We sell home appliances online under our own brand and want to add a round robot vacuum cleaner for flats and small houses.
Parcel damage and hair jams cause most returns in this class, so both count here.

1. Volume is 60,000 a year. Factory cost is to stay under 48 dollars with battery, without dock and adapter.
2. It must pass under furniture 90 mm off the floor and between chair legs 360 mm apart, and weigh no more than 2.2 kg.
3. It cleans hard floors and short carpet in orderly lanes at 0.2 m/s or more, and sweeps along walls. Closed-off suction at the fan is at least 1,800 Pa.
4. One charge lasts 1.6 hours at a draw of 22 W, from a 14.4 V battery like the rest of our range.
5. It holds 0.1 kg of dust in at least 350 ml. Owners empty it and change the filter without tools and without turning the cleaner over.
6. It works with our existing accessories: a 19 V, 0.6 A adapter with a 5.5 × 2.1 mm plug; a dock with two contacts 68 mm apart, touching from below about 60 mm in from the front edge; and the 38 kHz infrared signals of dock and remote control.
7. It crosses 8 mm door sills, stops at stairs, and notices furniture at a push of no more than 5 N.
8. It survives a foot pressing 400 N anywhere on top, and an 800 mm drop in its parcel.
9. Owners can clear hair from everything that turns on the floor without opening the housing. A cross-head screwdriver is enough to change the battery.
10. Clean, go home and spot-clean can be started on the cleaner itself; a phone app does the rest.

The maker is a general appliance contractor with moulding, die casting, press, turning and electronics departments, its own toolroom, and the usual suppliers of motors, batteries, springs, foams and fasteners.

The designer's answer:

**What the brief asks of the machine**

With 0.1 kg of dust the cleaner weighs about 1.9 kg, or 18.6 N. I expect each drive wheel to carry about 7 N and the caster the rest. Short carpet may drag with a fifth of the weight, 3.7 N. A foot can put 400 N over one wheel. The hardest limit is height: wheels, fan, dust and controls must share 90 mm.

**Finding its way for 48 dollars**

A laser turret maps well, but it adds about 20 mm to a top at 76 mm, which breaks the 90 mm limit, and it takes a large share of the budget. A gyroscope on the main board, with wheel encoders, keeps straight lanes for far less. The price of that choice is drift over a long run.

**A bin that steps over the fan**

The fan's casing is 24 mm thick and at least 74 mm across. Standing on edge above a floor at 15 mm it would reach 89 mm before any lid, so it lies flat at the rear. The bin is deep in front and steps up over the fan: fan top at 40 mm, bin shelf at 43.5, bin cover at 72, lid at 76, button rim at 78.4.

A bin drawn out of the rear would have to pass the fan, or push it into the front half, which battery, board and brush drives fill. So the bin lifts out of a well under a lid that opens 103°. Its handle hinges near the bin's centre of gravity. The dust chamber is about 135 × 73 × 47 mm; less the inlet riser and the latch niche, that leaves some 400 ml.

**Picking up dirt without a roller**

A driven roller lifts more from carpet, but it needs another motor and gearbox and winds up hair, one of the two main causes of returns. I use a plain 72 × 12 mm inlet with a rubber scraper behind it, and two side brushes that feed it. Their tips sweep a 72 mm radius and pass 2 mm beyond the bumper's side. Carpet pick-up is the weak spot of this choice.

Air rises through the inlet into the bin, where a rubber flap keeps dust from falling back. It then passes mesh, sponge and pleated filter, goes down into the fan and leaves through 121 holes in the rear wall. Beads under the bin sink 0.9 mm into soft foam rings at inlet and fan, which push back with about 350 mm² × 0.01 N/mm² = 3.5 N, so two small magnet pairs of roughly 5 N each are enough to hold it down.

**Wheels, torque and the door sill**

The 64 mm wheels stand 222 mm apart, 7 mm behind the middle, so the cleaner turns nearly on the spot. Each has a brushed 12 V motor and four spur stages, 3 × 3 × 3 × 2.5 = 67.5:1. At 2.5 mN m and 72% efficiency that gives 2.5 × 67.5 × 0.72 = 0.12 N m, or 3.8 N at each tyre: 7.6 N together against 3.7 N of carpet drag. At 4,850 rpm the speed is 0.24 m/s.

Climbing an 8 mm edge takes 7 N × 21 mm = 0.15 N m, inside the 0.4 N m peak. Grip is the limit: without a run-up it needs a friction coefficient near 0.9. Hence a soft, treaded tyre. The caster's cheeks and the nozzle are ramps, since an 18 mm roller cannot climb such a step.

The gearbox is also the suspension arm, pivoting about the motor's axis. It drops 24°, or 48 × sin 24° = 19.5 mm, and then trips a switch. The spring adds about 3.4 N × 26/48 = 1.8 N at the tyre, some 2.5 N with the weight of arm and wheel, so the arm normally rests on its upper stop.

That stop sits above the axle, so a foot's load goes straight into the wheel carrier. At the root of the axle's hexagon, 400 N × 8.9 mm / 20 mm³ gives about 180 MPa. Acetal, moulded in one with the gear, fails at about 65 MPa. The axle is therefore cold-headed steel, in sintered bronze bushes. Cold-worked, this C10C yields at about 300 MPa, but annealed near 200, so it must not be annealed after heading.

**Gears that serve twice**

The side brushes need about 125 rpm: 4.5 × 3 × 3 = 40.5:1. Their two faster stages use the same pinion and first gear as the wheels, so each cleaner takes four pinions and six first gears from two moulds. All gears are moulded acetal, which needs no cutting at this volume.

**Touch, stairs and the dock**

The bumper wraps the front half and moves back 4 mm. Two springs of 0.21 N/mm, compressed 4 mm at rest and 8 mm at full travel, push back with 1.7 to 3.4 N. Two flags cut light barriers, which tell left from right. Three infrared boards behind the bumper's windows see walls, dock and remote control. Three drop sensors look down, in front and ahead of each wheel. None looks down behind, so in reverse only the wheel-drop switches protect it, and they trip when a wheel is already over the edge. A cleaner that falls down the stairs can hit someone, so a drop sensor must also look down behind each wheel; their room, plugs and cost have to be worked out.

Two nickel-plated steel plates, 68 mm apart and 61 mm in from the front edge, meet the dock.

**Materials and processes**

At 60,000 a year, moulds pay for themselves. Shells, bin and gearboxes are ABS, mostly with 2 mm walls: polystyrene is cheaper but cracks more easily in a dropped parcel. Windows and sensor lenses are polycarbonate. Seals, scraper and flap are die-cut foam and rubber. Motors, blower with its driver, battery pack, switches, bushes, pins and screws are bought.

**Leads**

Nearly every lead plugs into the main board in front. Wheel and infrared plugs have different pole counts, so they can't be swapped. Leads to moving parts have slack. The lead to the top is 270 mm long, so the top can be laid aside while plugged in.

**Building and servicing it**

Everything stacks onto the chassis. Contacts, caster, nozzle and drop sensors go in first; then fan and exhaust duct, brush drives, bumper, wheel arms with their carriers, and boards. The finished top closes with six screws from below. Battery and brushes come last. The battery sits behind a cover with two cross-head screws; each brush has one. An O-ring holds the caster, which pulls out by hand.

**Check against the brief**

- Volume: met in moulding, 60,000 shots of about a minute being 1,000 hours a year for each shell; assembly time has to be worked out. Cost: not costed, and due before release.
- Height: met, 78.4 mm of 90. Width: met, 322 mm of 360 over the sweeping bristles. Mass: 1.8 kg by estimate, to be weighed.
- Speed: met, 0.24 m/s against 0.2. Lanes, edge sweeping and carpet pick-up: to be tested.
- Suction: met at the fan at 14.4 V, rated 2,000 Pa against 1,800. Below 14.4 V × √0.9 = 13.7 V it falls short, so the fan needs more reserve; leakage at the bin to be tested.
- Run time: open. A new 14.4 V pack gives 14.4 V × 2.6 Ah / 22 W = 1.7 h by its rating, and 6% of ageing uses up the margin. Either the cells must be larger, or the buyer must say that 1.6 h is meant for a new pack.
- Dust: met, about 400 ml against 350, for 0.1 kg. Emptying and filter change: met; lid, latch and filter clips work by hand, with the cleaner upright.
- Adapter: met, 5.5 × 2.1 mm jack, charging at 16.8 V × 0.5 A = 8.4 W of 11.4 W. Dock contacts: met, by the plates' places above. Infrared range: to be tested.
- Sill: torque met, grip to be tested. Stairs: missed in reverse, forward to be tested.
- Touch: 3.4 N at most from the springs; friction in the guides to be tested.
- Foot: axle met if left cold-worked, 180 MPa against 300; lid, front panel, bumper, housing, wheel hub, gearbox, carrier, the carrier's screws, caster and buttons to be tested. Parcel drop: to be tested.
- Hair: met for brushes and caster, to be tested for the drive wheels, which come out only with the top off. With the cleaner turned over, their springs push them out until the axle is level with the belly: 32 - 19.5 = 12.5 mm, against 13. Each wheel's inner face is 222/2 - 16/2 = 103 mm from the middle and the gearbox ends at 96.5, so scissors or a hook have 6.5 mm to reach the hair. A skirt over each wheel's bearing slows hair down; how much creeps under it, out of an owner's reach, is part of the test.
- Battery change: met. Controls: met on the cleaner, with three buttons; Wi-Fi is planned, and the phone app has yet to be written.

I haven't yet drawn the rear drop sensors into the model that follows. They hold up its release, because of the fall.

design.py (build123d, millimetres) builds the pieces and their assembly, and ends with product, the parts list, where each made piece names the folder of its shop programs. Its other words: bodies: what moves as one, the first standing still; joins: how the copies of a body hold; joints: a tree, each at 0 in the pose drawn; after: joints that move first; flexible: thin and springy; stops: copies that meet at the end of a range; couples: gears, screws, belts and cables; followers: pushed along until they touch; rolls: how it runs on the floor; springs: their two ends; cables: drawn only; order: each copy with the way it comes from, and how far; show: about six seconds of the product at work; along: threaded on before the wire is fixed; limbs: a latch, tab or flap that bends as part of its piece; yearly: how many are made in a year; spec: the ratings, loads, sizes and flows of such a product; turn: leaves its place by turning; drives: what moves each axis; tools: tool points with their payload. Part 1 of 4:

FILE: design.py
"""A slim round robot vacuum. +y is forward, +x its right side."""

import functools
import math

from build123d import *


SIDES = (1, -1)  # right, left
WALL = 2
DRAFT, LEAD_IN = 0.75, 0.35
PILOT, CLEAR, BOSS_D, SUNK_HEAD_D = 2.1, 2.9, 5.6, 5  # for 2.6 thread-forming screws
BOARD_T = 1.6

# Body
BODY_R, FOOT_R = 157.5, 158.2  # rear wall at the shoulder and at the split
DECK_R, SKIRT_R = 145.5, 146.2  # front wall, behind the bumper
DISC_R = 140
BELLY_Z, EDGE_Z, SPLIT_Z, LIP_Z = 13, 17, 19, 21.5
SHOULDER_Z, DECK_Z, TOP_Z = 71, 72, 76
FLOOR_Z, CEILING_Z, PANEL_Z = BELLY_Z + WALL, DECK_Z - WALL, TOP_Z - WALL
RIM_R = (141, 147.5, 150.5)  # foot of the slope, inner and outer edge of the flat
MITRE = 30  # ends of the rear wall and of the bumper
BODY_END_Y, BUMPER_END_Y = -2, 6.2
SCOOP_Y, SCOOP_D = -132.5, 28
SCOOP_Z, SCOOP_END_Y = 69.5, -134  # it runs on under the lid, for a fingertip
TOWERS, TOWER_Z = [(66, 118), (133, -26), (82, -108)], 52  # the six housing screws

# Exhaust grille and charging jack
GRILLE_Z, GRILLE_ROWS, GRILLE_LONGEST = 43.5, 7, 19
GRILLE_STEP, GRILLE_PITCH = 4.5, 3.45  # between rows in mm, along a row in degrees
GRILLE_HOLE, GRILLE_DEPTH = (4.6, 3), 0.6  # the holes all run along y, for one side core
GRILLE_FIELD, GRILLE_BEVEL = (89, 71.5, 16.5), (1, 0.5)  # half width at the middle and at the edge, half height; width and depth
JACK_ANGLE, JACK_FACE_R, JACK_W, JACK_TOP_Z, JACK_Z = -44, 156.6, 13, 34.5, 27.7
JACK_BOARD_R, JACK_BOARD_Z, JACK_BOARD = 143, 34.2, (28, 20)
JACK_SCREWS, JACK_LEGS = [(-10, -4), (10, -4)], [(0, 0), (0, -6), (-4.7, -3)]

# Top panels and buttons
SEAM_Y, SEAM_GAP = 60, 0.8
HINGE_X, HINGE_Y, HINGE_PIN_D, LID_SWING = 100, 80, 3.6, 103  # cranked hinge arms
HINGE_W, HINGE_T, HINGE_WALL, GUSSET_Y = 14, 6.4, 1.7, 25
DIMPLE_Y, DIMPLE_R, DIMPLE_DEPTH = -141.5, 8, 2.6
MAGNET_D, MAGNET_H, CATCH_Y = 6, 2, -126  # lid catch
PANEL_SCREWS, CUP_Z = [(40, 118), (HINGE_X - 14, 67), (HINGE_X + 14, 67)], 66
RING_R, RING_WALL, RING_Z = 22.7, 1.5, 77.8
CLUSTER_L, CLUSTER_W, LOOP_WALL, LOOP_Z = 110.4, 15.2, 1, 77
RECESS_L, RECESS_W, BUTTON_GAP = 114.5, 20, 0.6
BUTTON_PITCH, BUTTON_TRAVEL, CAP_Z, STEM_Z = 38, 0.25, 73.1, 66.2
TAB_W, TAB_T, TAB_X, TAB_ANGLES = 5, 1, 42, (45, 135, 225, 315)  # keep the caps in the surround
BUTTON_BOARD, BUTTON_BOARD_Z = (100, 32), 62  # the board and its top face
BUTTON_SCREWS = [(x, y) for x in (-32, 32) for y in (-11.6, 11.6)]
TACT_H, TACT_STEM_D, TACT_STEM_H = 3.5, 3.5, 7

# Bumper
BUMPER_Y, BUMPER_TRAVEL, BUMPER_SHIFT, BUMPER_SWING = 2, 4, 3, 0.75  # it gives way rearward and sideways, and swings
BUMPER_R, BUMPER_FOOT_R, BUMPER_LIP_R, BUMPER_RIM_R = 158, 158.9, 146.5, (148.7, 151.5)
STRIP_Z, BUMPER_Z, BUMPER_SHOULDER_Z, BUMPER_TOP_Z = 15, 19.5, 73, 77.5
WINDOW_ANGLES = (22, 90, 158)
WINDOW_Z, WINDOW_L, WINDOW_H, WINDOW_BEVEL = 49.5, 52.4, 11.4, 1.3
WINDOW_R, WINDOW_LEAN, WINDOW_POST_X, WINDOW_POST_H = 156.38, 1, 12, 10
IR_BOARD, IR_BOARD_DROP = (31, 21), 4
IR_BAFFLE, IR_BAFFLE_X, IR_BAFFLE_Z = (11, 6.8, 0.5), -4.25, -3.6  # between the emitter and the receivers
FRONT_GUIDE, END_GUIDE, GUIDE_D, GUIDE_PLAY = (44, 127.5), (135, 17.5), 5.2, 1.5  # posts in the strip's slots
STOP_RIB_X, STOP_RIB_Z = (35, 80), 60
TONGUE_W, FRONT_TONGUE_Y, END_TONGUE_Y, DUST_LIP_X = 14, 113.5, 12, 84
RETURN_SPRING = dict(wire=0.4, outer=6, active_coils=7, free_length=20, fitted_length=16, ends="closed")
BARRIER_Y, FLAG_Z = 111.5, 35.5  # light barriers

# Wheel modules (on an arm, s runs from the motor to the axle, t up and w inboard)
WHEEL_D, WHEEL_W, RIM_D, TRACK, TREADS = 64, 16, 55, 222, 22
AXLE_Y, AXLE_Z, ARM_L, DROP = -7, WHEEL_D / 2, 48, 24
PIVOT_Y, CASE_X = AXLE_Y + ARM_L, 94.5
CASE_DEPTH, CASE_WALL = 12.2, 2.3
SLEEVE_R, JOURNAL_R, TRUNNION_R = 15.1, 14, 4
BAY_X, BAY_Y, CARRIER_Z = (74.2, 123.2), (-43, 59), 49.5  # outside of a wheel bay, underside of its roof
CARRIER_SCREWS = [(86, -47.5), (113, -47.5), (88.5, 63.5)]
CASE_SCREWS = [(-8, -8.5), (21.5, 16), (64, 0)]
FINGER, FINGER_D, FINGER_END_X = (-10, 26), 5.2, 103.5
SPRING_X, SPRING_POST_Y, POST_REACH, POST_ROOM = 89.5, -21, 3.5, 6  # the posts reach past the hooks; room round the rear one for its screw
FENCE_X, FENCE_GAP, FORK_AT = 78, (13, 25), (119.5, 55)  # guides for the leads
SWITCH_X, SWITCH_Z, SWITCH, SWITCH_HOLES = 108.5, 57, (12.8, 6.5, 5.8), (6.5, 5)  # D2F: pitch of the holes, and how far behind the face
LEVER_AT, LEVER_L, LEVER_REST, LEVER_SWING = (5.2, 0.5), 12.8, 17, 19
LEVER_PRESSED = 5.3  # from the holes, at full drop: a D2F-FL has switched by 6.8 - 1.5
MOTOR_D, MOTOR_L, MOTOR_HOLES, SHAFT_L = 24.4, 30.8, 17, 6.5  # 370-size can
ENCODER_D, ENCODER_TAB, ENCODER_GAP = 22, (15, 20), 0.5
BUSH, STUB_BUSH = (8, 11, 8), (6, 9, 4)  # sintered bushes, ISO 2795: bore, outside, length
BUSH_GRIP, BUSH_PLAY, BUSH_WAIST_W = 0.06, 0.14, -3.4
AXLE_HEX, AXLE_SEAT_D, AXLE_PLAY, AXLE_THREAD = 6, 7, 0.08, (3, 7.5, 2.5, 10)  # M3: diameter and depth of thread and drill

# Gears (module, teeth of the pinion, teeth of the wheel)
FAST, MIDDLE, FINAL, SWEEP = (0.5, 12, 36), (0.6, 14, 42), (0.8, 12, 30), (0.5, 12, 54)
SHIFT, BACKLASH = 0.3, 0.12
GEAR_PIN_D, GEAR_PIN_L, GEAR_PIN_W, GEAR_BORE, PIN_SEAT = 2, 16, -WALL, 2.2, 2.05  # dowel pins, ISO 2338, captive between their seats
SHAFT_BORE = 1.92  # on a knurled motor shaft of 2
FIRST_AT, SECOND_AT, THIRD_AT, OUTPUT_AT = (7.2, 9.6), (14.4, 0), (31.2, 0), (ARM_L, 0)
FIRST_W, SECOND_W, THIRD_W, OUTPUT_W = 0.5, 4.2, 11.4, 0.9

# Side brushes
BRUSH_AT, BRUSH_R, TUFTS = (89, 87), 72, 2
BRUSH_HEADING, BRUSH_REST = {1: 166, -1: 2}, {1: 128, -1: 52}  # right and left: of the gear case, and of the first tuft
BRUSH_RECESS_D, BRUSH_RECESS_Z = 30, 18  # the hub lies sunk in the belly, above a sill
BRUSH_PLATE_Z, BRUSH_GEAR_Z, BRUSH_HUB_Z, BRUSH_CORE_D = 37.3, 26.5, 16.4, 2.9
TUFT_Z, TUFT_SLOPE, TUFT_KNEE_R, TUFT_T = 12, 16, 36, 1  # free, the tips would stand 5 below the floor
IDLER_ANGLE, BRUSH_MOTOR_ANGLE = -38, 127  # the lower idler seen from the brush, and the motor from the upper idler
BRUSH_SHAFT_D, BRUSH_HEX, BRUSH_HEX_L, BRUSH_WEB, BRUSH_HUB_R, BRUSH_ARM_R = 6, 4.8, 3.5, 1.5, 10.5, 17
BRUSH_BUSH, BRUSH_BUSH_Z = (BRUSH_SHAFT_D, 9, 6), 20.4
FELT = (14, BRUSH_SHAFT_D - 0.4, 2)
FLAT_MOTOR_D, FLAT_MOTOR_L, FLAT_MOTOR_HOLES = 32, 19.5, 16  # 500-size can

# Caster
CASTER_Y, TRAIL, ROLLER_D, ROLLER_W, ROLLER_PIN_L = 108, 10, 18, 12, 18
RUNNER_NOSE, RUNNER_HEEL = 14.5, (-8.3, 5.2, 3)  # the fork's cheeks are ramps that lift the roller onto a sill
SOCKET_D, SOCKET_Z, BEARING_Z, THRUST_D = 38, 25, 36, 6
STEM_D, STEM_L, STEM_HEAD, STEM_FOOT_Z = 4, 20.5, (6.5, 1), 18.2
CASTER_RING, GROOVE_Z, GROOVE_W = (3.2, 0.7), 36.2, 1  # an O-ring keeps the caster in, and lets a hand pull it out

# Air path
INLET_Y, INLET = 15, (72, 12)
NOZZLE_SCREW_X, NOZZLE_Z, NOZZLE_NOSE, SKIRT_Z, SCRAPER = 52, 11, 22, 8, (71, 12, 1.5)
BIN_X, BIN_Y, BIN_CORNER, BIN_LEAD_IN = 69.5, (-117, 36), 14, 1.5
BIN_Z, SHELF_Z, RISER_Z, BIN_TOP_Z, RIM_Z, COVER_Z = 18.5, 43.5, 42, 66, 68, 70
STEP_Y, THROAT_X, THROAT_Z, WELL_GAP = -56, 58.5, 59.5, 0.8
NICHE_X, NICHE_DEPTH = 13, 7  # room for the latch and a fingertip
LATCH_W, LATCH_T, LATCH_SWING, LATCH_KNEE_Z, LATCH_TAB, BARB_Z, BARB_W = 22, 1.5, 6, 54, (4.8, 4), 57, 14
SEAL_W, SEAL_T = 3, 3  # soft foam, 10 kPa when squeezed to 2
BEAD_W, BEAD_H, BIN_FOOT_AT = 1.2, 1.4, (0, -40)  # under the bin: beads sink 0.9 into the seals of inlet and fan, and a foot stands it level
FILTER, FILTER_Y, FILTER_Z = (125, 40, 3), -51.85, 43.6  # upright: width, height and corner; its clean face; its middle
FILTER_SEAL_T, FILTER_H, SPONGE_H, MESH_T, SPONGE = 3, 8, 3, 0.5, (124.6, 37, 2)
HOLDER_WALL, CLIP_L, CLIP_W, CLIP_BARB, CLIP_TAB = 1.5, 18, 12, 0.7, (6, 8)  # two clips, pinched to take the filter out
HANDLE_Y, HANDLE_X, HANDLE_REACH, HANDLE_GRIP, HANDLE_T = -33.5, 62, 36, 11, 4  # hinged over the bin's centre of gravity
HANDLE_PIN_D, HANDLE_PIN_L, LUG_X, HINGE_SWING = 1.5, 14, (62.3, 65.6), 135  # handle and cover share their pins
DISH, DISH_DEPTH = (44, 28, 10), 10  # for a fingertip, under the handle's grip
BIN_MAGNET_AT, HOLD_DOWN_AT = (42, 29.7), (50, -23)  # for the bin sensor; the pairs that draw the bin onto its seals
FLAP, FLAP_T, FLAP_ROOT_Y, FLAP_SWING = (76, 17), 0.5, 3.7, 50
FAN_Y, FAN_Z, FAN_H, FAN_EYE_D, FAN_LUG_Z = -94, 16, 24, 30, 23
GUARD_BAR, GUARD_PITCH = 1.2, 6  # across the fan's eye
FAN_LUGS = [(42, 19), (-42, 19), (-34, -33)]
SNOUT_X, DUCT_Y, DUCT_Z, DUCT_PEG = (16, 41), -137.5, 63.5, (57, -130.5)
EXHAUST_FOAM = (82, 43, 4)

# Electrics
BATTERY, BATTERY_X, BATTERY_Y = (70, 37, 37), -6, 63  # four 18650 cells
BATTERY_BAY_L, BATTERY_ROOF_Z, BATTERY_SCREW_X = 90, 54, 50.5
BATTERY_COVER, BATTERY_CUP = (112, 43, 12), (8.6, 3.8, 2.2)  # cups sink the screws: diameter, height, depth
CONNECTOR_AT, CONNECTOR, CONNECTOR_L = (36, 77.5), (10, 5.6), 25
MAIN_BOARD, MAIN_BOARD_Y, MAIN_BOARD_Z = (114, 45, 6), 109, 40
MAIN_SCREWS = [(48, 91.5), (27, 124)]
CLIFFS, CLIFF_Z = [(109.5, 65.4), (0, 135), (-109.5, 65.4)], 22  # ahead of each wheel and of the caster
CLIFF_BOARD, CLIFF_PITCH, CLIFF_CUP, CLIFF_FLANGE = (35, 11), 24, (15, 8), 1.5
CLIFF_FLOOR, BAFFLE_T = BELLY_Z + 1.4 - CLIFF_Z, 1.5
PLATE_AT, PLATE_W, PLATE_T, PLATE_TAB, PLATE_FOLD = (34, 100), 16, 0.4, 6, 3


def polar(r, angle, about=(0, 0)):
    return about[0] + r * math.cos(math.radians(angle)), about[1] + r * math.sin(math.radians(angle))


def turned(point, angle):
    return polar(math.hypot(*point), math.degrees(math.atan2(point[1], point[0])) + angle)


def pairs(points):
    """Each point on the right side and on the left."""
    return [(side * x, y) for x, y in points for side in SIDES]


def spacing(stage):
    return stage[0] * (stage[1] + stage[2]) / 2


# Places that follow from the sizes above
CARRIER_TOP_Z = CARRIER_Z + WALL
FINGER_Y, FINGER_Z = PIVOT_Y - FINGER[0], AXLE_Z + FINGER[1]
DROP_STOP_Y = PIVOT_Y - turned(FINGER, -DROP)[0] - FINGER_D / 2
SWITCH_FACE_Y = DROP_STOP_Y - LEVER_PRESSED + SWITCH_HOLES[1]
SWITCH_SCREWS = [(SWITCH_X + side * SWITCH_HOLES[0] / 2, SWITCH_FACE_Y - SWITCH_HOLES[1]) for side in SIDES]
POST_END_X, POST_WALL_X = SPRING_X - POST_REACH, SPRING_X + POST_REACH + 0.3
# Its hooks bear on the far faces of post and finger. It presses the tyre down with 2.5 N of the 7 that it carries, so the arm stays on its stop until the tyre slips.
ARM_WIRE = 0.6
HOOK_Y = (SPRING_POST_Y - (FINGER_D + ARM_WIRE) / 2, FINGER_Y + (FINGER_D + ARM_WIRE) / 2)
ARM_SPRING = dict(wire=ARM_WIRE, outer=7, active_coils=50, free_length=43, fitted_length=round(HOOK_Y[1] - HOOK_Y[0], 1), ends="hooks")
AXLE_STEPS = (CASE_X - TRACK / 2 + 1 - OUTPUT_W, -BUSH[2] - 0.5, CASE_DEPTH - OUTPUT_W - 0.3, CASE_DEPTH - OUTPUT_W + STUB_BUSH[2] - 0.6)  # hexagon, journal, stub, tip
MOTOR_TURN = math.degrees(math.atan2(FIRST_AT[1], FIRST_AT[0])) - 90  # keeps the screw heads clear of the first gear
LOWER_IDLER = polar(spacing(SWEEP), IDLER_ANGLE)
UPPER_IDLER = (LOWER_IDLER[0] + math.sqrt(spacing(FAST) ** 2 - LOWER_IDLER[1] ** 2), 0)
BRUSH_MOTOR_AT, FLAT_MOTOR_TURN = polar(spacing(FAST), BRUSH_MOTOR_ANGLE, UPPER_IDLER), BRUSH_MOTOR_ANGLE - 90
BRUSH_SCREWS = [polar(18.3, 188), polar(13.8, -30, UPPER_IDLER)]
IDLER_PIN_Z = BRUSH_PLATE_Z - 18.1
TUFT_KNEE_Z = -(TUFT_KNEE_R - BRUSH_HUB_R) * math.tan(math.radians(TUFT_SLOPE))
TUFT_BENT = math.degrees(math.atan2(TUFT_Z + TUFT_KNEE_Z - TUFT_T / 2, BRUSH_R - TUFT_KNEE_R))  # slope of the tips on the floor
LOWER_IDLER_Z, UPPER_IDLER_Z = BRUSH_GEAR_Z + 6.7, BRUSH_GEAR_Z + 10.3  # top faces
TONGUE_Z, GUIDE_TOP_Z = BUMPER_Z + WALL, BUMPER_Z + WALL + 0.2
SPRING_SEAT_Y = END_TONGUE_Y - RETURN_SPRING["fitted_length"]
WELL_X, WELL_Y, WELL_CORNER = BIN_X + WELL_GAP, (BIN_Y[0] - WELL_GAP, BIN_Y[1] + WELL_GAP), BIN_CORNER + WELL_GAP
HANDLE_Z, NICHE_Y = RIM_Z + HANDLE_T / 2, BIN_Y[1] - NICHE_DEPTH
COVER_Y = HANDLE_Y + (HANDLE_T / 2 - WALL * math.cos(math.radians(HINGE_SWING))) / math.sin(math.radians(HINGE_SWING))  # its rear edge stops on the handle
LEDGE_Y, DISH_Y = COVER_Y + SEAL_W + 0.5, HANDLE_Y - HANDLE_REACH + 6 - DISH[1] / 2
BIN_MAGNET_Z = COVER_Z - MAGNET_D / 2 - 0.1
MOUTH_Y = -INLET[1] / 2 - SCRAPER[2]
RISER = (INLET[0] + 2, INLET[1] + 2)
INLET_SEAL = ((RISER[0] + 9, RISER[1] + 9, 6.5), (RISER[0] + 1, RISER[1] + 1, 2.5), SEAL_T)
FAN_SEAL = (FAN_EYE_D + 8, FAN_EYE_D, SEAL_T)
BATTERY_PAD = (40, 24, 3)
BAFFLE = (CLIFF_CUP[1] - 2.3, CLIFF_FLANGE - CLIFF_FLOOR + 0.3, 0.5)
BRUSH_HEX_Z = BRUSH_HUB_Z - BRUSH_HEX_L
HOLDER_X, HOLDER_H = FILTER[0] / 2 + 0.3 + HOLDER_WALL, FILTER_H + SPONGE_H + MESH_T + HOLDER_WALL
CLIP_RIB_X, CLIP_RIB_Y = HOLDER_X + 0.4, FILTER_Y + HOLDER_H + CLIP_L
MAIN_BOARD_HOLES = [(x, y - MAIN_BOARD_Y) for x, y in pairs(MAIN_SCREWS)]
IR_BOARD_HOLES = pairs([(WINDOW_POST_X, IR_BOARD_DROP)])
CLIFF_BOARD_HOLES = pairs([(CLIFF_PITCH / 2, 0)])
MOTOR_TAGS = pairs([(8.5, 0)])
CRANK_R = HINGE_Y - SEAM_Y + SEAM_GAP / 2  # inside of the hinge arm, clear of the front panel's edge
GUSSET_X = [HINGE_X + side * (HINGE_W / 2 - 1.5) for side in SIDES]


# Sketches

def pad(x0, x1, y0, y1, corner=0):
    with BuildSketch() as sketch:
        with Locations(((x0 + x1) / 2, (y0 + y1) / 2)):
            if corner:
                RectangleRounded(abs(x1 - x0), abs(y1 - y0), corner)
            else:
                Rectangle(abs(x1 - x0), abs(y1 - y0))
    return sketch.sketch


def centred(length, width, corner=0, at=(0, 0)):
    return pad(at[0] - length / 2, at[0] + length / 2, at[1] - width / 2, at[1] + width / 2, corner)


def slot(length, width, at=(0, 0), angle=0):
    with BuildSketch() as sketch:
        with Locations(at):
            SlotOverall(length, width, rotation=angle)
    return sketch.sketch


def discs(d, *points):
    with BuildSketch() as sketch:
        with Locations(*(points or [(0, 0)])):
            Circle(d / 2)
    return sketch.sketch


def hexagon(across_flats):
    with BuildSketch() as sketch:
        RegularPolygon(across_flats / 2, 6, major_radius=False)
    return sketch.sketch


def outline(*corners):
    """A polygon; a corner's third value is its radius."""
    if sum(a[0] * b[1] - b[0] * a[1] for a, b in zip(corners, corners[1:] + corners[:1])) < 0:
        corners = corners[::-1]
    with BuildSketch() as sketch:
        Polygon(*[corner[:2] for corner in corners], align=None)
        for x, y, radius in [corner for corner in corners if len(corner) == 3]:
            fillet(sketch.vertices().sort_by_distance((x, y, 0))[0], radius)
    return sketch.sketch


def lobes(circles, inset=0):
    """The outline that a band takes round circles (x, y, r), given anticlockwise."""
    ring = [(x, y, r - inset) for x, y, r in circles]
    normals = [math.degrees(math.atan2(b[1] - a[1], b[0] - a[0]) - math.acos((a[2] - b[2]) / math.dist(a[:2], b[:2]))) for a, b in zip(ring, ring[1:] + ring[:1])]
    with BuildSketch() as sketch:
        with BuildLine():
            for k, (here, after) in enumerate(zip(ring, ring[1:] + ring[:1])):
                CenterArc(here[:2], here[2], normals[k - 1], (normals[k] - normals[k - 1]) % 360)
                Line(polar(here[2], normals[k], here), polar(after[2], normals[k], after))
        make_face()
    return sketch.sketch


def both(sketch):
    """A sketch of the right side together with its mirror image."""
    return Sketch([*sketch.faces(), *sketch.mirror(Plane.YZ).faces()])


def toothed(module, teeth, shift):
    """Involute teeth of 20 degrees, the first on +x."""
    pitch_r, pressure = module * teeth / 2, math.radians(20)
    base_r, tip_r, root_r = pitch_r * math.cos(pressure), pitch_r + module * (1 + shift), pitch_r - module * (1.25 - shift)
    thickness = module * (math.pi / 2 + 2 * shift * math.tan(pressure)) - BACKLASH / 2

    def half(r):
        roll = math.acos(min(base_r / r, 1))
        return math.degrees(thickness / 2 / pitch_r + math.tan(pressure) - pressure - math.tan(roll) + roll)

    low_r = max(base_r, root_r)
    flank = [root_r, (low_r + tip_r) / 2 - 0.1 * module, tip_r]
    with BuildSketch() as sketch:
        with BuildLine():
            for k in range(teeth):
                middle, following = 360 * k / teeth, 360 * (k + 1) / teeth
                ThreePointArc(*[polar(r, middle - half(r)) for r in flank])
                Line(polar(tip_r, middle - half(tip_r)), polar(tip_r, middle + half(tip_r)))
                ThreePointArc(*[polar(r, middle + half(r)) for r in flank[::-1]])
                Line(polar(root_r, middle + half(root_r)), polar(root_r, following - half(root_r)))
        make_face()
    return sketch.sketch


def pinion_of(stage):
    return toothed(stage[0], stage[1], SHIFT)


def wheel_of(stage):
    return toothed(stage[0], stage[2], -SHIFT)


# Features

def drafted(sketch, z0, z1, draft=DRAFT):
    """The sketch, or list of sketches, at its full size at z0, narrowing by the draft toward z1."""
    solids = []
    for face in [face for one in (sketch if isinstance(sketch, list) else [sketch]) for face in one.faces()]:
        face = face if face.normal_at().Z > 0 else -face
        solid = extrude(face, abs(z1 - z0), taper=draft, mode=Mode.PRIVATE).solid()
        solids.append((solid if z1 > z0 else solid.mirror(Plane.XY)).moved(Location((0, 0, z0))))
    return Part(solids)


def grow(sketch, z0, z1, draft=DRAFT):
    add(drafted(sketch, z0, z1, draft))


def sink(sketch, z0, z1, draft=DRAFT):
    add(drafted(sketch, z0, z1, draft), mode=Mode.SUBTRACT)


def spun(*corners):
    """A profile (r, z) revolved about z; its seam lies on +y."""
    return revolve(Plane.YZ * outline(*corners), Axis.Z, mode=Mode.PRIVATE)


def across(sketch, x0, x1):
    """A sketch in (y, z) extruded along x."""
    return extrude(Plane.YZ.offset(x0) * sketch, x1 - x0, dir=(1, 0, 0), mode=Mode.PRIVATE)


def seat(d, points, mouth, floor, draft=0):
    """Bores with a lead-in at the mouth."""
    sink(discs(d, *points), mouth, floor, draft)
    sink(discs(d + 2 * LEAD_IN, *points), mouth, mouth + math.copysign(LEAD_IN + 0.1, floor - mouth), 45)


def hex_socket(across_flats, mouth, floor):
    sink(hexagon(across_flats + 0.1), mouth, floor, 0.6)
    sink(hexagon(across_flats + 0.1 + 2 * LEAD_IN), mouth, mouth + math.copysign(LEAD_IN + 0.1, floor - mouth), 45)


def screw_bosses(points, z0, z1, pilot_to, d=BOSS_D, pilot=PILOT):
    """Bosses from z0 to z1, cored back to pilot_to, with a lead-in."""
    way = math.copysign(1, z1 - z0)
    grow(discs(d + abs(z1 - z0) / 50, *points), z0, z1, 0.6)
    sink(discs(pilot + 0.08, *points), z1, pilot_to, 0.55)
    sink(discs(pilot + 0.7, *points), z1, z1 - 0.5 * way, 35)


def mirrored(part, plane=Plane.YZ):
    with BuildPart() as twin:
        add(mirror(part, plane, mode=Mode.PRIVATE))
    return twin.part


def facing(angle, r, z=0, y=0):
    """A frame at radius r whose x is tangential and whose -y points outward."""
    return Location((*polar(r, angle, (0, y)), z), (0, 0, angle + 90))


def behind_mitre(end_y, inset=0):
    """All that lies behind the slanted ends of the rear wall, or of the bumper."""
    rise, y = math.tan(math.radians(MITRE)), end_y - inset / math.cos(math.radians(MITRE))
    inner, outer = (BODY_R - 22, y + 22 * rise), (BODY_R + 12, y - 12 * rise)
    return outline(inner, outer, (outer[0], -180), (-outer[0], -180), (-outer[0], outer[1]), (-inner[0], inner[1]))


def round_body(rear, front, inset, z0, z1):
    """The full profile behind the mitres and the smaller one, which the bumper covers, in front."""
    with BuildPart(mode=Mode.PRIVATE) as body:
        add(spun(*rear))
        add(drafted(behind_mitre(BODY_END_Y, inset), z0, z1), mode=Mode.INTERSECT)
        add(spun(*front))
    return body.part


# Chassis

def dish(profile, inset, z0, z1):
    front = [(r - (FOOT_R - SKIRT_R) * (r > 0), z) for r, z in profile]
    return round_body(profile, front, inset, z0, z1)


def wheel_bay(inset=0):
    return pad(BAY_X[0] + inset, BAY_X[1] - inset, BAY_Y[0] + inset, BAY_Y[1] - inset, 3.5 - inset)


def saddles():
    """Bores for the trunnion and the motor sleeve of the right arm."""
    pivot = (PIVOT_Y, AXLE_Z)
    return [across(discs(2 * TRUNNION_R + 0.25, pivot), BAY_X[0] - 1, BAY_X[0] + 3), across(discs(2 * JOURNAL_R + 0.25, pivot), BAY_X[1] - 3, BAY_X[1] + 1)]


def brush_case(inset=0):
    return lobes([(0, 0, 16.5), (*LOWER_IDLER, 11.8), (*UPPER_IDLER, 12), (*BRUSH_MOTOR_AT, 12.5)], inset)


def brush_frame(side, z=0):
    return Location((side * BRUSH_AT[0], BRUSH_AT[1], z), (0, 0, BRUSH_HEADING[side]))


def cliff_frame(point, z=0):
    return Location((*point, z), (0, 0, 180))


def battery_bay(inset=0):
    return centred(BATTERY_BAY_L - 2 * inset, BATTERY[1] + 6 - 2 * inset, 5 - inset, (0, BATTERY_Y))


def battery_recess(outset=0):
    return centred(BATTERY_COVER[0] + 2 * outset, BATTERY_COVER[1] + 2 * outset, BATTERY_COVER[2] + outset, (0, BATTERY_Y))


def front_band(r0, r1, half_width, y=0):
    with BuildSketch() as band:
        add(discs(2 * r1, (0, y)))
        add(discs(2 * r0, (0, y)), mode=Mode.SUBTRACT)
        add(pad(-half_width, half_width, 0, 2 * r1), mode=Mode.INTERSECT)
    return band.sketch


def tongue_ways():
    """Where the bumper strip's dust lip and tongues pass through the body's wall."""
    return [front_band(141.5, 149, DUST_LIP_X + BUMPER_SHIFT), both(pad(139, 148, END_TONGUE_Y - BUMPER_TRAVEL - 0.6, 29))]


def spring_peg_windows():
    return both(pad(END_GUIDE[0] - 2.3, END_GUIDE[0] + 2.3, SPRING_SEAT_Y, SPRING_SEAT_Y + 3))


def make_chassis():
    # The underside and all that stands on it
    with BuildPart() as chassis:
        lip_r = FOOT_R - WALL - 0.2
        add(dish([(0, BELLY_Z), (FOOT_R - 6, BELLY_Z), (FOOT_R, EDGE_Z), (FOOT_R, SPLIT_Z), (0, SPLIT_Z)], 0, SPLIT_Z, BELLY_Z - 1))
        add(dish([(0, SPLIT_Z), (lip_r, SPLIT_Z), (lip_r - 0.2, LIP_Z), (0, LIP_Z)], WALL + 0.2, SPLIT_Z, LIP_Z + 1))
        add(dish([(0, FLOOR_Z), (FOOT_R - 6.6, FLOOR_Z), (FOOT_R - 4, EDGE_Z - 0.3), (FOOT_R - 3.8, LIP_Z), (0, LIP_Z)], 3.8, LIP_Z, BELLY_Z), mode=Mode.SUBTRACT)
        for way in tongue_ways():
            sink(way, SPLIT_Z, LIP_Z, 0)
        with Locations(facing(JACK_ANGLE, JACK_FACE_R)):
            sink(centred(JACK_W, 8), SPLIT_Z, LIP_Z, 0)

        # wheel bays, with the lower halves of the saddles
        grow(both(wheel_bay()), FLOOR_Z, AXLE_Z, 0.6)
        sink(both(wheel_bay(WALL - 0.2)), AXLE_Z, FLOOR_Z, 0.6)
        x0, x1, y0 = BAY_X[0] + WALL + 0.3, BAY_X[1] - WALL - 0.4, BAY_Y[0] + WALL + 0.4
        sink(both(outline((x0, y0, 2), (x1, y0, 2), (x1, 31, 2), (103, 31, 2), (103, PIVOT_Y + 1, 2), (x0, PIVOT_Y + 1, 2))), FLOOR_Z, BELLY_Z, 0)
        for bore in saddles():
            add([bore, bore.mirror(Plane.YZ)], mode=Mode.SUBTRACT)
        grow([centred(1.6, 3.4, 0, (x, y - math.copysign(3.6, y))) for x, y in pairs(CARRIER_SCREWS)], FLOOR_Z, AXLE_Z - 1, 0.6)
        screw_bosses(pairs(CARRIER_SCREWS), FLOOR_Z, AXLE_Z, FLOOR_Z)

        # battery bay, open below, with a ledge for its cover, a stop for the pack and the window of its connector
        cover_screws, cup_z, pack_end = pairs([(BATTERY_SCREW_X, BATTERY_Y)]), BELLY_Z + BATTERY_CUP[1], BATTERY_X + BATTERY[0] / 2
        grow(battery_recess(WALL + 0.2), FLOOR_Z, FLOOR_Z + WALL)
        grow(battery_bay(), FLOOR_Z + WALL, BATTERY_ROOF_Z + WALL)
        grow(discs(BATTERY_CUP[0] + 2 * WALL, *cover_screws), FLOOR_Z + WALL, cup_z + WALL)
        grow(discs(BOSS_D, *cover_screws), cup_z + WALL, FLOOR_Z + 11.5)
        sink(battery_recess(0.2), BELLY_Z, FLOOR_Z)
        sink(battery_bay(WALL), FLOOR_Z, BATTERY_ROOF_Z)
        sink(discs(BATTERY_CUP[0] + 0.4, *cover_screws), FLOOR_Z, cup_z)
        sink(discs(PILOT + 0.08, *cover_screws), cup_z, FLOOR_Z + 10, 0.55)
        grow(pad(pack_end + 0.3, pack_end + 2.2, BATTERY_Y - BATTERY[1] / 2 - 1.8, BATTERY_Y - 6), BATTERY_ROOF_Z, FLOOR_Z + 6, 0.6)
        sink(centred(CONNECTOR[0] + 0.2, CONNECTOR[1] + 0.2, 0, CONNECTOR_AT), BATTERY_ROOF_Z + WALL, BATTERY_ROOF_Z, 0)

        # caster socket
        caster = (0, CASTER_Y)
        grow(discs(SOCKET_D + 2 * WALL, caster), FLOOR_Z, SOCKET_Z + WALL)
        grow(discs(8.4, caster), SOCKET_Z + WALL, BEARING_Z)
        sink(discs(SOCKET_D, caster), BELLY_Z, SOCKET_Z)
        seat(STEM_D + 0.2, [caster], SOCKET_Z, BEARING_Z)

        # gear cases of the side brushes
        for side in SIDES:
            with Locations(brush_frame(side)):
                grow(brush_case(), FLOOR_Z, BRUSH_PLATE_Z, 0.6)
                sink(brush_case(WALL - 0.3), BRUSH_PLATE_Z, FLOOR_Z, 0.6)
                screw_bosses(BRUSH_SCREWS, FLOOR_Z, BRUSH_PLATE_Z, FLOOR_Z + WALL)
                grow(discs(BRUSH_RECESS_D + 2.4), FLOOR_Z, BRUSH_RECESS_Z + WALL)
                sink(discs(BRUSH_RECESS_D), BELLY_Z, BRUSH_RECESS_Z, 14)
                grow(discs(BRUSH_BUSH[1] + 3.8), BRUSH_RECESS_Z + WALL, BRUSH_GEAR_Z - 0.5)
                seat(BRUSH_BUSH[1] - BUSH_GRIP, [(0, 0)], BRUSH_GEAR_Z - 0.5, BRUSH_BUSH_Z)
                sink(discs(BRUSH_SHAFT_D + 1), BRUSH_BUSH_Z, BRUSH_RECESS_Z, 0)
                for at, top in ((LOWER_IDLER, LOWER_IDLER_Z), (UPPER_IDLER, UPPER_IDLER_Z)):
                    grow(discs(4.8, at), FLOOR_Z + WALL, top - 7.1)
                    grow(discs(4.8, at), FLOOR_Z, FLOOR_Z + WALL, 0)
                    seat(PIN_SEAT, [at], top - 7.1, IDLER_PIN_Z)
                    sink(discs(1.3, at), IDLER_PIN_Z, FLOOR_Z, 0)

        # towers for the housing screws, posts for the main board and ribs under its side sockets
        grow(discs(11.4, *pairs(TOWERS)), FLOOR_Z, TOWER_Z)
        sink(discs(7.8, *pairs(TOWERS)), BELLY_Z, TOWER_Z - WALL)
        sink(discs(3.2, *pairs(TOWERS)), TOWER_Z, TOWER_Z - WALL, 0)
        screw_bosses(pairs(MAIN_SCREWS), FLOOR_Z, MAIN_BOARD_Z, MAIN_BOARD_Z - 9)
        sink(discs(3, *pairs(MAIN_SCREWS)), BELLY_Z, MAIN_BOARD_Z - 10.5)
        grow(both(centred(1.7, 8, 0, (MAIN_BOARD[0] / 2 - 1.2, MAIN_BOARD_Y + 8))), FLOOR_Z, MAIN_BOARD_Z, 0.6)

        # bumper guides and spring seats
        guides = pairs([FRONT_GUIDE, END_GUIDE])
        grow(discs(7.6, *guides), FLOOR_Z, BUMPER_Z - 0.05)
        grow([centred(TONGUE_W - 2, 1.3, 0, point) for point in guides], FLOOR_Z, BUMPER_Z - 0.05)
        grow(discs(GUIDE_D, *guides), BUMPER_Z - 0.05, GUIDE_TOP_Z, 0)
        sink(discs(PILOT, *guides), GUIDE_TOP_Z, FLOOR_Z - 0.5, 0)
        x, y = END_GUIDE[0], SPRING_SEAT_Y
        grow(both(outline((x - 4.5, y + 0.07), (x + 4.5, y + 0.07), (x + 4.5, y - 2), (x + 0.8, y - 2), (x + 0.8, y - 7), (x - 0.8, y - 7), (x - 0.8, y - 2), (x - 4.5, y - 2))), FLOOR_Z, 25)
        sink(spring_peg_windows(), BELLY_Z, BUMPER_Z, 0)
        grow(both(pad(x - 2.3, x + 2.3, y - 1, y + 3)), BUMPER_Z, TONGUE_Z, 0)

        # drop sensors, charging plates, jack board
        for point in CLIFFS:
            with Locations(cliff_frame(point)):
                screw_bosses(pairs([(CLIFF_PITCH / 2, 0)]), FLOOR_Z, CLIFF_Z, FLOOR_Z - 0.6)
                sink(centred(CLIFF_CUP[0] + 0.2, CLIFF_CUP[1] + 0.2, 2.1), FLOOR_Z + 1, BELLY_Z, 0)
        for end in SIDES:
            sink(both(centred(PLATE_TAB + 0.6, 1.2, 0, (PLATE_AT[0], PLATE_AT[1] + end * (PLATE_W / 2 + 0.6)))), FLOOR_Z, BELLY_Z, 0)
        with Locations(facing(JACK_ANGLE, JACK_BOARD_R)):
            grow([pad(x - 0.7, x + 0.7, y + 2, y + 11) for x, y in JACK_SCREWS], FLOOR_Z, JACK_BOARD_Z - 3, 0.6)
            screw_bosses(JACK_SCREWS, FLOOR_Z, JACK_BOARD_Z, FLOOR_Z)

        # inlet, pads and magnets under the bin, fan and duct seats, stiffening ribs
        sink(centred(*INLET, 4, (0, INLET_Y)), FLOOR_Z, BELLY_Z, 0)
        grow(discs(BOSS_D, *pairs([(NOZZLE_SCREW_X, INLET_Y)])), FLOOR_Z, BIN_Z - 0.3)
        sink(discs(PILOT, *pairs([(NOZZLE_SCREW_X, INLET_Y)])), BIN_Z, BELLY_Z, 0)
        grow(both(pad(60, 61.4, STEP_Y + 4, 28)), FLOOR_Z, BIN_Z)
        grow(discs(MAGNET_D + 3, *pairs([HOLD_DOWN_AT])), FLOOR_Z, BIN_Z - 0.1)
        seat(MAGNET_D + 0.1, pairs([HOLD_DOWN_AT]), BIN_Z - 0.1, BIN_Z - 0.1 - MAGNET_H)
        for y in (-14, -32, -48):
            grow(centred(121, 1.2, 0, (0, y)), FLOOR_Z, BIN_Z - 1)
        screw_bosses([(x, FAN_Y + y) for x, y in FAN_LUGS], FLOOR_Z, FAN_LUG_Z, FLOOR_Z)
        grow(discs(2.9, *pairs([DUCT_PEG])), FLOOR_Z, FLOOR_Z + 3, 1)
    return chassis.part


# Upper housing

def housing_skin():
    rear = [(0, SPLIT_Z), (FOOT_R, SPLIT_Z), (BODY_R, SHOULDER_Z), (RIM_R[2], TOP_Z), (RIM_R[1], TOP_Z), (RIM_R[0], DECK_Z), (0, DECK_Z)]
    return round_body(rear, [(0, SPLIT_Z), (SKIRT_R, SPLIT_Z), (DECK_R, DECK_Z), (0, DECK_Z)], 0, SPLIT_Z, TOP_Z + 1)


def housing_room(wall=WALL):
    top, deck = TOP_Z - wall, DECK_Z - wall
    rear = [(0, SPLIT_Z), (FOOT_R - wall, SPLIT_Z), (BODY_R - wall, SHOULDER_Z - wall / 2, 1.5), (RIM_R[2] - 0.3 * wall, top, 1.5), (RIM_R[1] + 0.3 * wall, top, 1.5), (RIM_R[0] + 0.3 * wall, deck), (0, deck)]
    return round_body(rear, [(0, SPLIT_Z), (SKIRT_R - wall, SPLIT_Z), (DECK_R - wall, deck, 1), (0, deck)], wall, SPLIT_Z, TOP_Z + 1)


def rearward(sketch, y0=-122, y1=-165):
    """A sketch in (x, z) extruded through the rear wall."""
    return extrude(Plane.XZ.offset(-y0) * sketch, y0 - y1, dir=(0, -1, 0), mode=Mode.PRIVATE)


def grille_field(outset=0):
    wide, narrow, high = (size + outset for size in GRILLE_FIELD)
    right = [(narrow, GRILLE_Z - high, 2), (wide, GRILLE_Z, 2), (narrow, GRILLE_Z + high, 2)]
    return outline(*right, *[(-x, z, r) for x, z, r in right[::-1]])


def grille_holes():
    with BuildSketch() as holes:
        for row in range(-(GRILLE_ROWS // 2), GRILLE_ROWS // 2 + 1):
            count = GRILLE_LONGEST - abs(row)
            with Locations(*[(polar(BODY_R, 90 + GRILLE_PITCH * (k - (count - 1) / 2))[0], GRILLE_Z + row * GRILLE_STEP) for k in range(count)]):
                Ellipse(GRILLE_HOLE[0] / 2, GRILLE_HOLE[1] / 2)
    return holes.sketch


def rear_wall_cone(depth):
    return spun((0, SPLIT_Z), (FOOT_R - depth, SPLIT_Z), (BODY_R - depth, SHOULDER_Z), (0, SHOULDER_Z))


def bin_well(outset=0):
    return pad(-WELL_X - outset, WELL_X + outset, WELL_Y[0] - outset, WELL_Y[1] + outset, WELL_CORNER + outset)


def scoop_dish(depth=0):
    """The scoop's floor falls away under the edge of the lid."""
    cone = drafted(discs(SCOOP_D - 0.4 + depth, (0, SCOOP_Y)), DECK_Z - depth, SCOOP_Z - depth, 70)
    return cone & drafted(pad(-SCOOP_D, SCOOP_D, -BODY_R, SCOOP_END_Y + depth), DECK_Z, SCOOP_Z - WALL, 3)


def housing_notches():
    """Open toward the split: for the jack, the bumper's tongues and sensor boards, the fan and its lead."""
    cuts = [drafted(centred(JACK_W + 0.2, 10), SPLIT_Z, JACK_TOP_Z).moved(facing(JACK_ANGLE, BODY_R))]
    cuts += [drafted(way, SPLIT_Z, TONGUE_Z + 1) for way in tongue_ways()]
    cuts += [drafted(centred(IR_BOARD[0] + 12, 12), SPLIT_Z, WINDOW_Z + 8).moved(facing(angle, DECK_R - 1)) for angle in WINDOW_ANGLES]
    cuts.append(drafted(pad(-46, 46, WELL_Y[0] - 5, WELL_Y[0] + 3), SPLIT_Z, FAN_Z + FAN_H + 1))
    cuts.append(drafted(pad(-WELL_X - 4, -WELL_X + 3, FAN_Y - 4, FAN_Y + 4), SPLIT_Z, SPLIT_Z + 9))
    return cuts


def hinge_slots(outset=0):
    """For the arms, and slits for their gussets, too narrow for a finger."""
    half, rear = HINGE_W / 2 + 0.4 + outset, HINGE_Y - CRANK_R - HINGE_T - 2.2 - outset
    slits = [pad(x - 1.3 - outset, x + 1.3 + outset, GUSSET_Y - 1 - outset, rear + 1) for x in GUSSET_X]
    return both(pad(HINGE_X - half, HINGE_X + half, rear, HINGE_Y + 5 + outset) + slits)


def hinge_pins(d, length):
    return [across(discs(d, (HINGE_Y, DECK_Z)), side * HINGE_X - length / 2, side * HINGE_X + length / 2) for side in SIDES]


def make_upper_housing():
    with BuildPart() as housing:
        add(housing_skin())
        with BuildPart(mode=Mode.SUBTRACT):
            add(housing_room())
            sink(discs(SCOOP_D + 2 * WALL, (0, SCOOP_Y)), CEILING_Z, TOP_Z, 0)
            add(scoop_dish(WALL), mode=Mode.SUBTRACT)
        sink(discs(SCOOP_D + 0.6, (0, SCOOP_Y)), TOP_Z + 1, DECK_Z, 4)
        add(scoop_dish(), mode=Mode.SUBTRACT)

        # exhaust grille
        with BuildPart(mode=Mode.SUBTRACT):
            add(rearward(grille_field()))
            add(rear_wall_cone(GRILLE_DEPTH), mode=Mode.SUBTRACT)
        wall = next(face for face in housing.faces().filter_by(GeomType.CONE) if face.inner_wires())
        chamfer(wall.inner_wires()[0].edges(), *GRILLE_BEVEL, reference=wall)
        add(rearward(grille_holes()), mode=Mode.SUBTRACT)

        # bin well
        grow(bin_well(WALL), CEILING_Z, SPLIT_Z)
        sink(bin_well(), DECK_Z, SPLIT_Z)
        sink(bin_well(BIN_LEAD_IN), DECK_Z, DECK_Z - BIN_LEAD_IN - 0.1, 45)
        add(housing_notches(), mode=Mode.SUBTRACT)

        # screw bosses, ribs, and the two ribs that hold the exhaust duct down
        screw_bosses(pairs(TOWERS), CEILING_Z, TOWER_Z, CEILING_Z, 6.2, 2.3)
        grow(both(pad(18, 19.3, DUCT_Y - 2.5, WELL_Y[0] - 1.5)), CEILING_Z, DUCT_Z)
        for y in (-60, -84):
            grow(both(pad(WELL_X + 1.8, 108, y - 0.6, y + 0.6)), CEILING_Z, CEILING_Z - 5)
        grow(centred(120, 1.2, 0, (0, 98)), CEILING_Z, CEILING_Z - 4)

        # seats of the front panel, the hinge, the buttons and the catch
        grow(both(pad(HINGE_X - HINGE_W / 2 - 2, HINGE_X + HINGE_W / 2 + 2, HINGE_Y - CRANK_R - HINGE_T, HINGE_Y + 6.5)), CEILING_Z, CUP_Z)
        grow(both(centred(HINGE_W + 12, 7, 1, (HINGE_X, HINGE_Y))), CEILING_Z, CEILING_Z - 1.8)
        grow(discs(10, *pairs(PANEL_SCREWS)), CEILING_Z, CUP_Z - WALL)
        sink(discs(6.4, *pairs(PANEL_SCREWS)), DECK_Z, CUP_Z)
        sink(discs(CLEAR, *pairs(PANEL_SCREWS)), CUP_Z, CUP_Z - WALL, 0)
        add(hinge_pins(HINGE_PIN_D + 0.2, HINGE_W + 8.6), mode=Mode.SUBTRACT)
        sink(hinge_slots(), DECK_Z, CUP_Z - 1, 0.6)
        collars = [(x, SEAM_Y + y) for x, y in BUTTON_SCREWS]
        grow(discs(8.6, *collars), CEILING_Z, BUTTON_BOARD_Z)
        sink(discs(5.8, *collars), DECK_Z, BUTTON_BOARD_Z)
        sink(discs(24, (0, SEAM_Y)), DECK_Z, CEILING_Z, 0)
        sink(discs(9, *pairs([(BUTTON_PITCH, SEAM_Y)])), DECK_Z, CEILING_Z, 0)
        grow(discs(MAGNET_D + 3.4, (0, CATCH_Y)), CEILING_Z, CEILING_Z - 1.4)
        seat(MAGNET_D + 0.1, [(0, CATCH_Y)], DECK_Z, DECK_Z - MAGNET_H)
    return housing.part


# Top panels and buttons

def top_disc(y0, y1):
    """The part of the top between y0 and y1, with its rim and the recess round the buttons."""
    with BuildPart(mode=Mode.PRIVATE) as disc:
        add(spun((0, PANEL_Z), (DISC_R - WALL, PANEL_Z, 0.6), (DISC_R - WALL + 0.1, DECK_Z), (DISC_R, DECK_Z), (DISC_R - 0.1, TOP_Z, 0.5), (0, TOP_Z)))
        add(drafted(pad(-150, 150, y0, y1), DECK_Z, TOP_Z + 1), mode=Mode.INTERSECT)
        sink(slot(RECESS_L, RECESS_W, (0, SEAM_Y)), TOP_Z, TOP_Z - 1.3, 54)
        sink(slot(CLUSTER_L + 2 * BUTTON_GAP, CLUSTER_W + 2 * BUTTON_GAP, (0, SEAM_Y)), TOP_Z, PANEL_Z, 0)
        sink(discs(2 * (RING_R + BUTTON_GAP), (0, SEAM_Y)), TOP_Z, PANEL_Z, 0)
    return disc.part


def make_front_panel():
    with BuildPart() as panel:
        add(top_disc(SEAM_Y + SEAM_GAP / 2, 150))
        screw_bosses(pairs(PANEL_SCREWS), PANEL_Z, CUP_Z, PANEL_Z)
        for x in (0, 22, 64):  # ribs that rest on the deck
            for side in SIDES[:1 + (x > 0)]:
                grow(pad(side * x - 0.6, side * x + 0.6, 88, math.sqrt(134 ** 2 - x * x)), PANEL_Z, DECK_Z)
    return panel.part

def crank():
    """Side view (y, z) of a hinge arm. With the lid open, its spoke lies against the front panel."""
    axis, outer_r, spoke, knuckle_r, face = (HINGE_Y, DECK_Z), CRANK_R + HINGE_T, 180 + LID_SWING, HINGE_PIN_D / 2 + 0.05, PANEL_Z - DECK_Z
    root = polar(CRANK_R, spoke - math.degrees(math.asin(face / CRANK_R)), axis)
    heel = polar(outer_r, spoke + math.degrees(math.asin((HINGE_T - face) / outer_r)), axis)
    with BuildSketch() as sketch:
        with BuildLine():
            ThreePointArc(polar(CRANK_R, 180, axis), polar(CRANK_R, 225, axis), root)
            Line(root, polar(knuckle_r, spoke - 90, axis))
            ThreePointArc(*[polar(knuckle_r, spoke - turn, axis) for turn in (90, 180, 270)])
            Line(polar(knuckle_r, spoke - 270, axis), heel)
            ThreePointArc(heel, polar(outer_r, 225, axis), polar(outer_r, 180, axis))
            Polyline(polar(outer_r, 180, axis), (HINGE_Y - outer_r, PANEL_Z), (HINGE_Y - CRANK_R - 0.05, PANEL_Z), polar(CRANK_R, 180, axis))
        make_face()
    return sketch.sketch


def arc_band(r0, r1, start, end):
    """Part of a ring round the hinge, in (y, z)."""
    axis = (HINGE_Y, DECK_Z)
    return (discs(2 * r1, axis) - discs(2 * r0, axis)) & outline(axis, *[polar(2 * r1, angle, axis) for angle in (start, (start + end) / 2, end)])


def from_outboard(sketch, depth):
    """A pocket in (y, z) that a side core draws from the right hinge arm."""
    return drafted(sketch, 0, -depth, 0.6).moved(Plane.YZ.offset(HINGE_X + HINGE_W / 2).location)


def hinge_hollows():
    """The room inside the bend of the right arm, and the channel along it."""
    bend = max((arc_band(1, CRANK_R, 180, 180 + LID_SWING) - crank()).faces(), key=lambda face: face.area)
    channel = arc_band(CRANK_R + HINGE_WALL, CRANK_R + HINGE_T - HINGE_WALL, 180, 185 + LID_SWING)
    return from_outboard(offset(bend, 0.16, kind=Kind.INTERSECTION, mode=Mode.PRIVATE), HINGE_W), from_outboard(channel, HINGE_W - HINGE_WALL)


def hinge_arm():
    outer_y = HINGE_Y - CRANK_R - HINGE_T
    gusset = outline((outer_y + 2, PANEL_Z), (GUSSET_Y, PANEL_Z), (GUSSET_Y, PANEL_Z - 1.5), (outer_y + 2, CUP_Z - 1.5))
    with BuildPart(mode=Mode.PRIVATE) as arm:
        add(across(crank(), HINGE_X - HINGE_W, HINGE_X + HINGE_W))
        add(drafted(centred(HINGE_W, 60, 0, (HINGE_X, HINGE_Y - 10)), PANEL_Z, 44, 0.6), mode=Mode.INTERSECT)
        for x in GUSSET_X:
            add(across(gusset, x - 1, x + 1) & drafted(centred(1.3, 60, 0, (x, outer_y - 15)), PANEL_Z, CUP_Z - 2, 0.6))
        add(hinge_hollows(), mode=Mode.SUBTRACT)
    return arm.part


def make_lid():
    with BuildPart() as lid:
        add(top_disc(-150, SEAM_Y - SEAM_GAP / 2))
        with BuildPart():
            grow(discs(2 * DIMPLE_R, (0, DIMPLE_Y)), PANEL_Z, DECK_Z + 0.3)
            add(drafted(discs(2 * DISC_R - WALL), DECK_Z, TOP_Z, 0), mode=Mode.INTERSECT)
        ball_r = (DIMPLE_R ** 2 + DIMPLE_DEPTH ** 2) / (2 * DIMPLE_DEPTH)
        with Locations((0, DIMPLE_Y, TOP_Z - DIMPLE_DEPTH + ball_r)):
            Sphere(ball_r, rotation=(0, 90, 0), mode=Mode.SUBTRACT)
        arm = hinge_arm()
        add([arm, arm.mirror(Plane.YZ), *hinge_pins(HINGE_PIN_D, HINGE_W + 8)])
        for y in (GUSSET_Y - 2, -20, -65, -100):  # ribs and the seat of the catch
            grow(centred(2 * math.sqrt(134 ** 2 - y * y), 1.1, 0, (0, y)), PANEL_Z, PANEL_Z - 1.5)
        for x in (45, *GUSSET_X):
            grow(both(pad(x - 0.55, x + 0.55, -math.sqrt(134 ** 2 - x * x), 45)), PANEL_Z, PANEL_Z - 1.5)
        grow(discs(MAGNET_D + 2.6, (0, CATCH_Y)), PANEL_Z, DECK_Z + 0.1)
        seat(MAGNET_D + 0.1, [(0, CATCH_Y)], DECK_Z + 0.1, DECK_Z + 0.1 + MAGNET_H)
    return lid.part


def tab_notches():
    across_loop = [centred(TAB_W + 0.7, CLUSTER_W + 2, 0, (side * TAB_X, 0)) for side in SIDES]
    round_ring = [pad(RING_R - 3, RING_R + 1, -TAB_W / 2 - 0.35, TAB_W / 2 + 0.35).rotate(Axis.Z, angle) for angle in TAB_ANGLES]
    return drafted([*across_loop, *round_ring], DECK_Z, CAP_Z + TAB_T + 0.3, 3)


def make_button_surround():
    with BuildPart() as surround:
        grow(slot(CLUSTER_L, CLUSTER_W), DECK_Z, LOOP_Z)
        for x, y in BUTTON_SCREWS:  # lugs under the panels
            grow(slot(11, 7, (x, y - math.copysign(2, y)), 90), DECK_Z, PANEL_Z - 0.3)
        sink(slot(CLUSTER_L - 2 * LOOP_WALL, CLUSTER_W - 2 * LOOP_WALL), LOOP_Z, DECK_Z)
        add(spun((0, DECK_Z), (RING_R, DECK_Z), (RING_R - 0.1, RING_Z, 0.6), (0, RING_Z)))
        sink(discs(2 * (RING_R - RING_WALL)), RING_Z, DECK_Z)
        add(tab_notches(), mode=Mode.SUBTRACT)
        screw_bosses(BUTTON_SCREWS, DECK_Z, BUTTON_BOARD_Z + 0.1, DECK_Z, 5.1)
    return surround.part


def cap_stem(at, top):
    """Rests on the stem of a 6 x 6 tactile switch."""
    grow(discs(6.4, at), top, STEM_Z)
    seat(TACT_STEM_D + 0.2, [at], STEM_Z, BUTTON_BOARD_Z + TACT_STEM_H)
    sink(discs(2.6, at), BUTTON_BOARD_Z + TACT_STEM_H, top - 0.4)


def make_round_button():
    r, rim_z = RING_R - RING_WALL - 0.35, RING_Z + 0.6
    with BuildPart() as button:
        add(spun((r - 1.5, CAP_Z), (r, CAP_Z), (r - 0.1, rim_z - 0.9), (r - 1.5, rim_z, 0.4), (r - 2.1, rim_z, 0.6), (r - 3.8, rim_z - 1.1, 3),
                 (0, rim_z - 1.3), (0, rim_z - 2.9), (r - 1.6, rim_z - 2.6)))
        grow([pad(r - 1, RING_R - 0.4, -TAB_W / 2, TAB_W / 2).rotate(Axis.Z, angle) for angle in TAB_ANGLES], CAP_Z, CAP_Z + TAB_T, 0)
        cap_stem((0, 0), rim_z - 2.5)
    return button.part


def make_side_button():
    width, end, crown_z = CLUSTER_W - 2 * LOOP_WALL - 0.6, CLUSTER_L / 2 - LOOP_WALL - 0.3, LOOP_Z + 0.6

    def plan(inset):
        with BuildSketch() as sketch:
            add(slot(end - 2 * inset, width - 2 * inset, (end / 2, 0)))
            Circle(RING_R + 0.3 + inset, mode=Mode.SUBTRACT)
        return sketch.sketch

    with BuildPart() as button:
        grow(plan(0), CAP_Z, crown_z + 1)
        add(across(discs(48, (0, crown_z - 24)), 0, CLUSTER_L), mode=Mode.INTERSECT)
        grow(centred(TAB_W, CLUSTER_W - 0.2, 0, (TAB_X, 0)), CAP_Z, CAP_Z + TAB_T, 0)
        sink(plan(1.4), CAP_Z, crown_z - 2.1)
        cap_stem((BUTTON_PITCH, 0), crown_z - 1.9)
    return button.part


# Bumper

def window_frame(angle, r=WINDOW_R):
    """On the bumper's inner wall: x tangential, y up the wall, z outward."""
    return facing(angle, r, WINDOW_Z, BUMPER_Y) * Rotation(90 - WINDOW_LEAN, 0, 0)


def window_way(angle, outset=0, reach=16):
    """The opening runs along x or y, as its side core is drawn."""
    pull = 90 * round(angle / 90)
    opening = slot(WINDOW_L * math.cos(math.radians(angle - pull)) + 2 * outset, WINDOW_H + 2 * outset)
    return drafted(opening, -22, reach, 0).moved(Location((*polar(WINDOW_R, angle, (0, BUMPER_Y)), WINDOW_Z), (0, 0, pull + 90)) * Rotation(90, 0, 0))


def half_ring(*corners):
    """A profile about the bumper's centre, with its seam in the half that is cut away."""
    return spun(*corners).moved(Location((0, BUMPER_Y, 0), (0, 0, 180)))


def make_bumper():
    with BuildPart() as bumper:
        lip_z = DECK_Z + 0.5
        add(half_ring((BUMPER_FOOT_R, BUMPER_Z), (BUMPER_R, BUMPER_SHOULDER_Z), (BUMPER_RIM_R[1], BUMPER_TOP_Z), (BUMPER_RIM_R[0], BUMPER_TOP_Z), (BUMPER_RIM_R[0] - 0.2, BUMPER_TOP_Z - 1.3),
                      (BUMPER_LIP_R + 0.05, lip_z + 0.8), (BUMPER_LIP_R, lip_z), (148.3, lip_z), (150.3, BUMPER_TOP_Z - WALL), (150.9, BUMPER_TOP_Z - WALL),
                      (BUMPER_R - WALL, BUMPER_SHOULDER_Z - 1, 1.5), (BUMPER_FOOT_R - WALL, BUMPER_Z)))
        sink(behind_mitre(BUMPER_END_Y + 0.7), BUMPER_TOP_Z + 1, BUMPER_Z - 1, 0.6)
        for angle in WINDOW_ANGLES:
            add(window_way(angle), mode=Mode.SUBTRACT)
        wall = bumper.faces().sort_by(SortBy.AREA)[-1]
        chamfer([edge for mouth in wall.inner_wires() for edge in mouth.edges()], WINDOW_BEVEL)
        with BuildPart():  # ribs that meet the housing at the end of the travel
            grow([both(pad(x - 0.7, x + 0.7, 100, 170)) for x in STOP_RIB_X], TOP_Z + 1, STOP_RIB_Z, 0.6)
            add(half_ring((BUMPER_LIP_R + 0.4, BUMPER_Z), (BUMPER_R - 1, BUMPER_Z), (BUMPER_R - 1, lip_z), (151.2, TOP_Z + 0.3), (149.6, TOP_Z + 0.3), (BUMPER_LIP_R + 0.4, lip_z + 0.5)), mode=Mode.INTERSECT)
            add(spun((0, SPLIT_Z), (SKIRT_R + 0.15, SPLIT_Z), (DECK_R + 0.1, TOP_Z), (0, TOP_Z)).moved(Location((0, BUMPER_TRAVEL, 0))), mode=Mode.SUBTRACT)
    return bumper.part
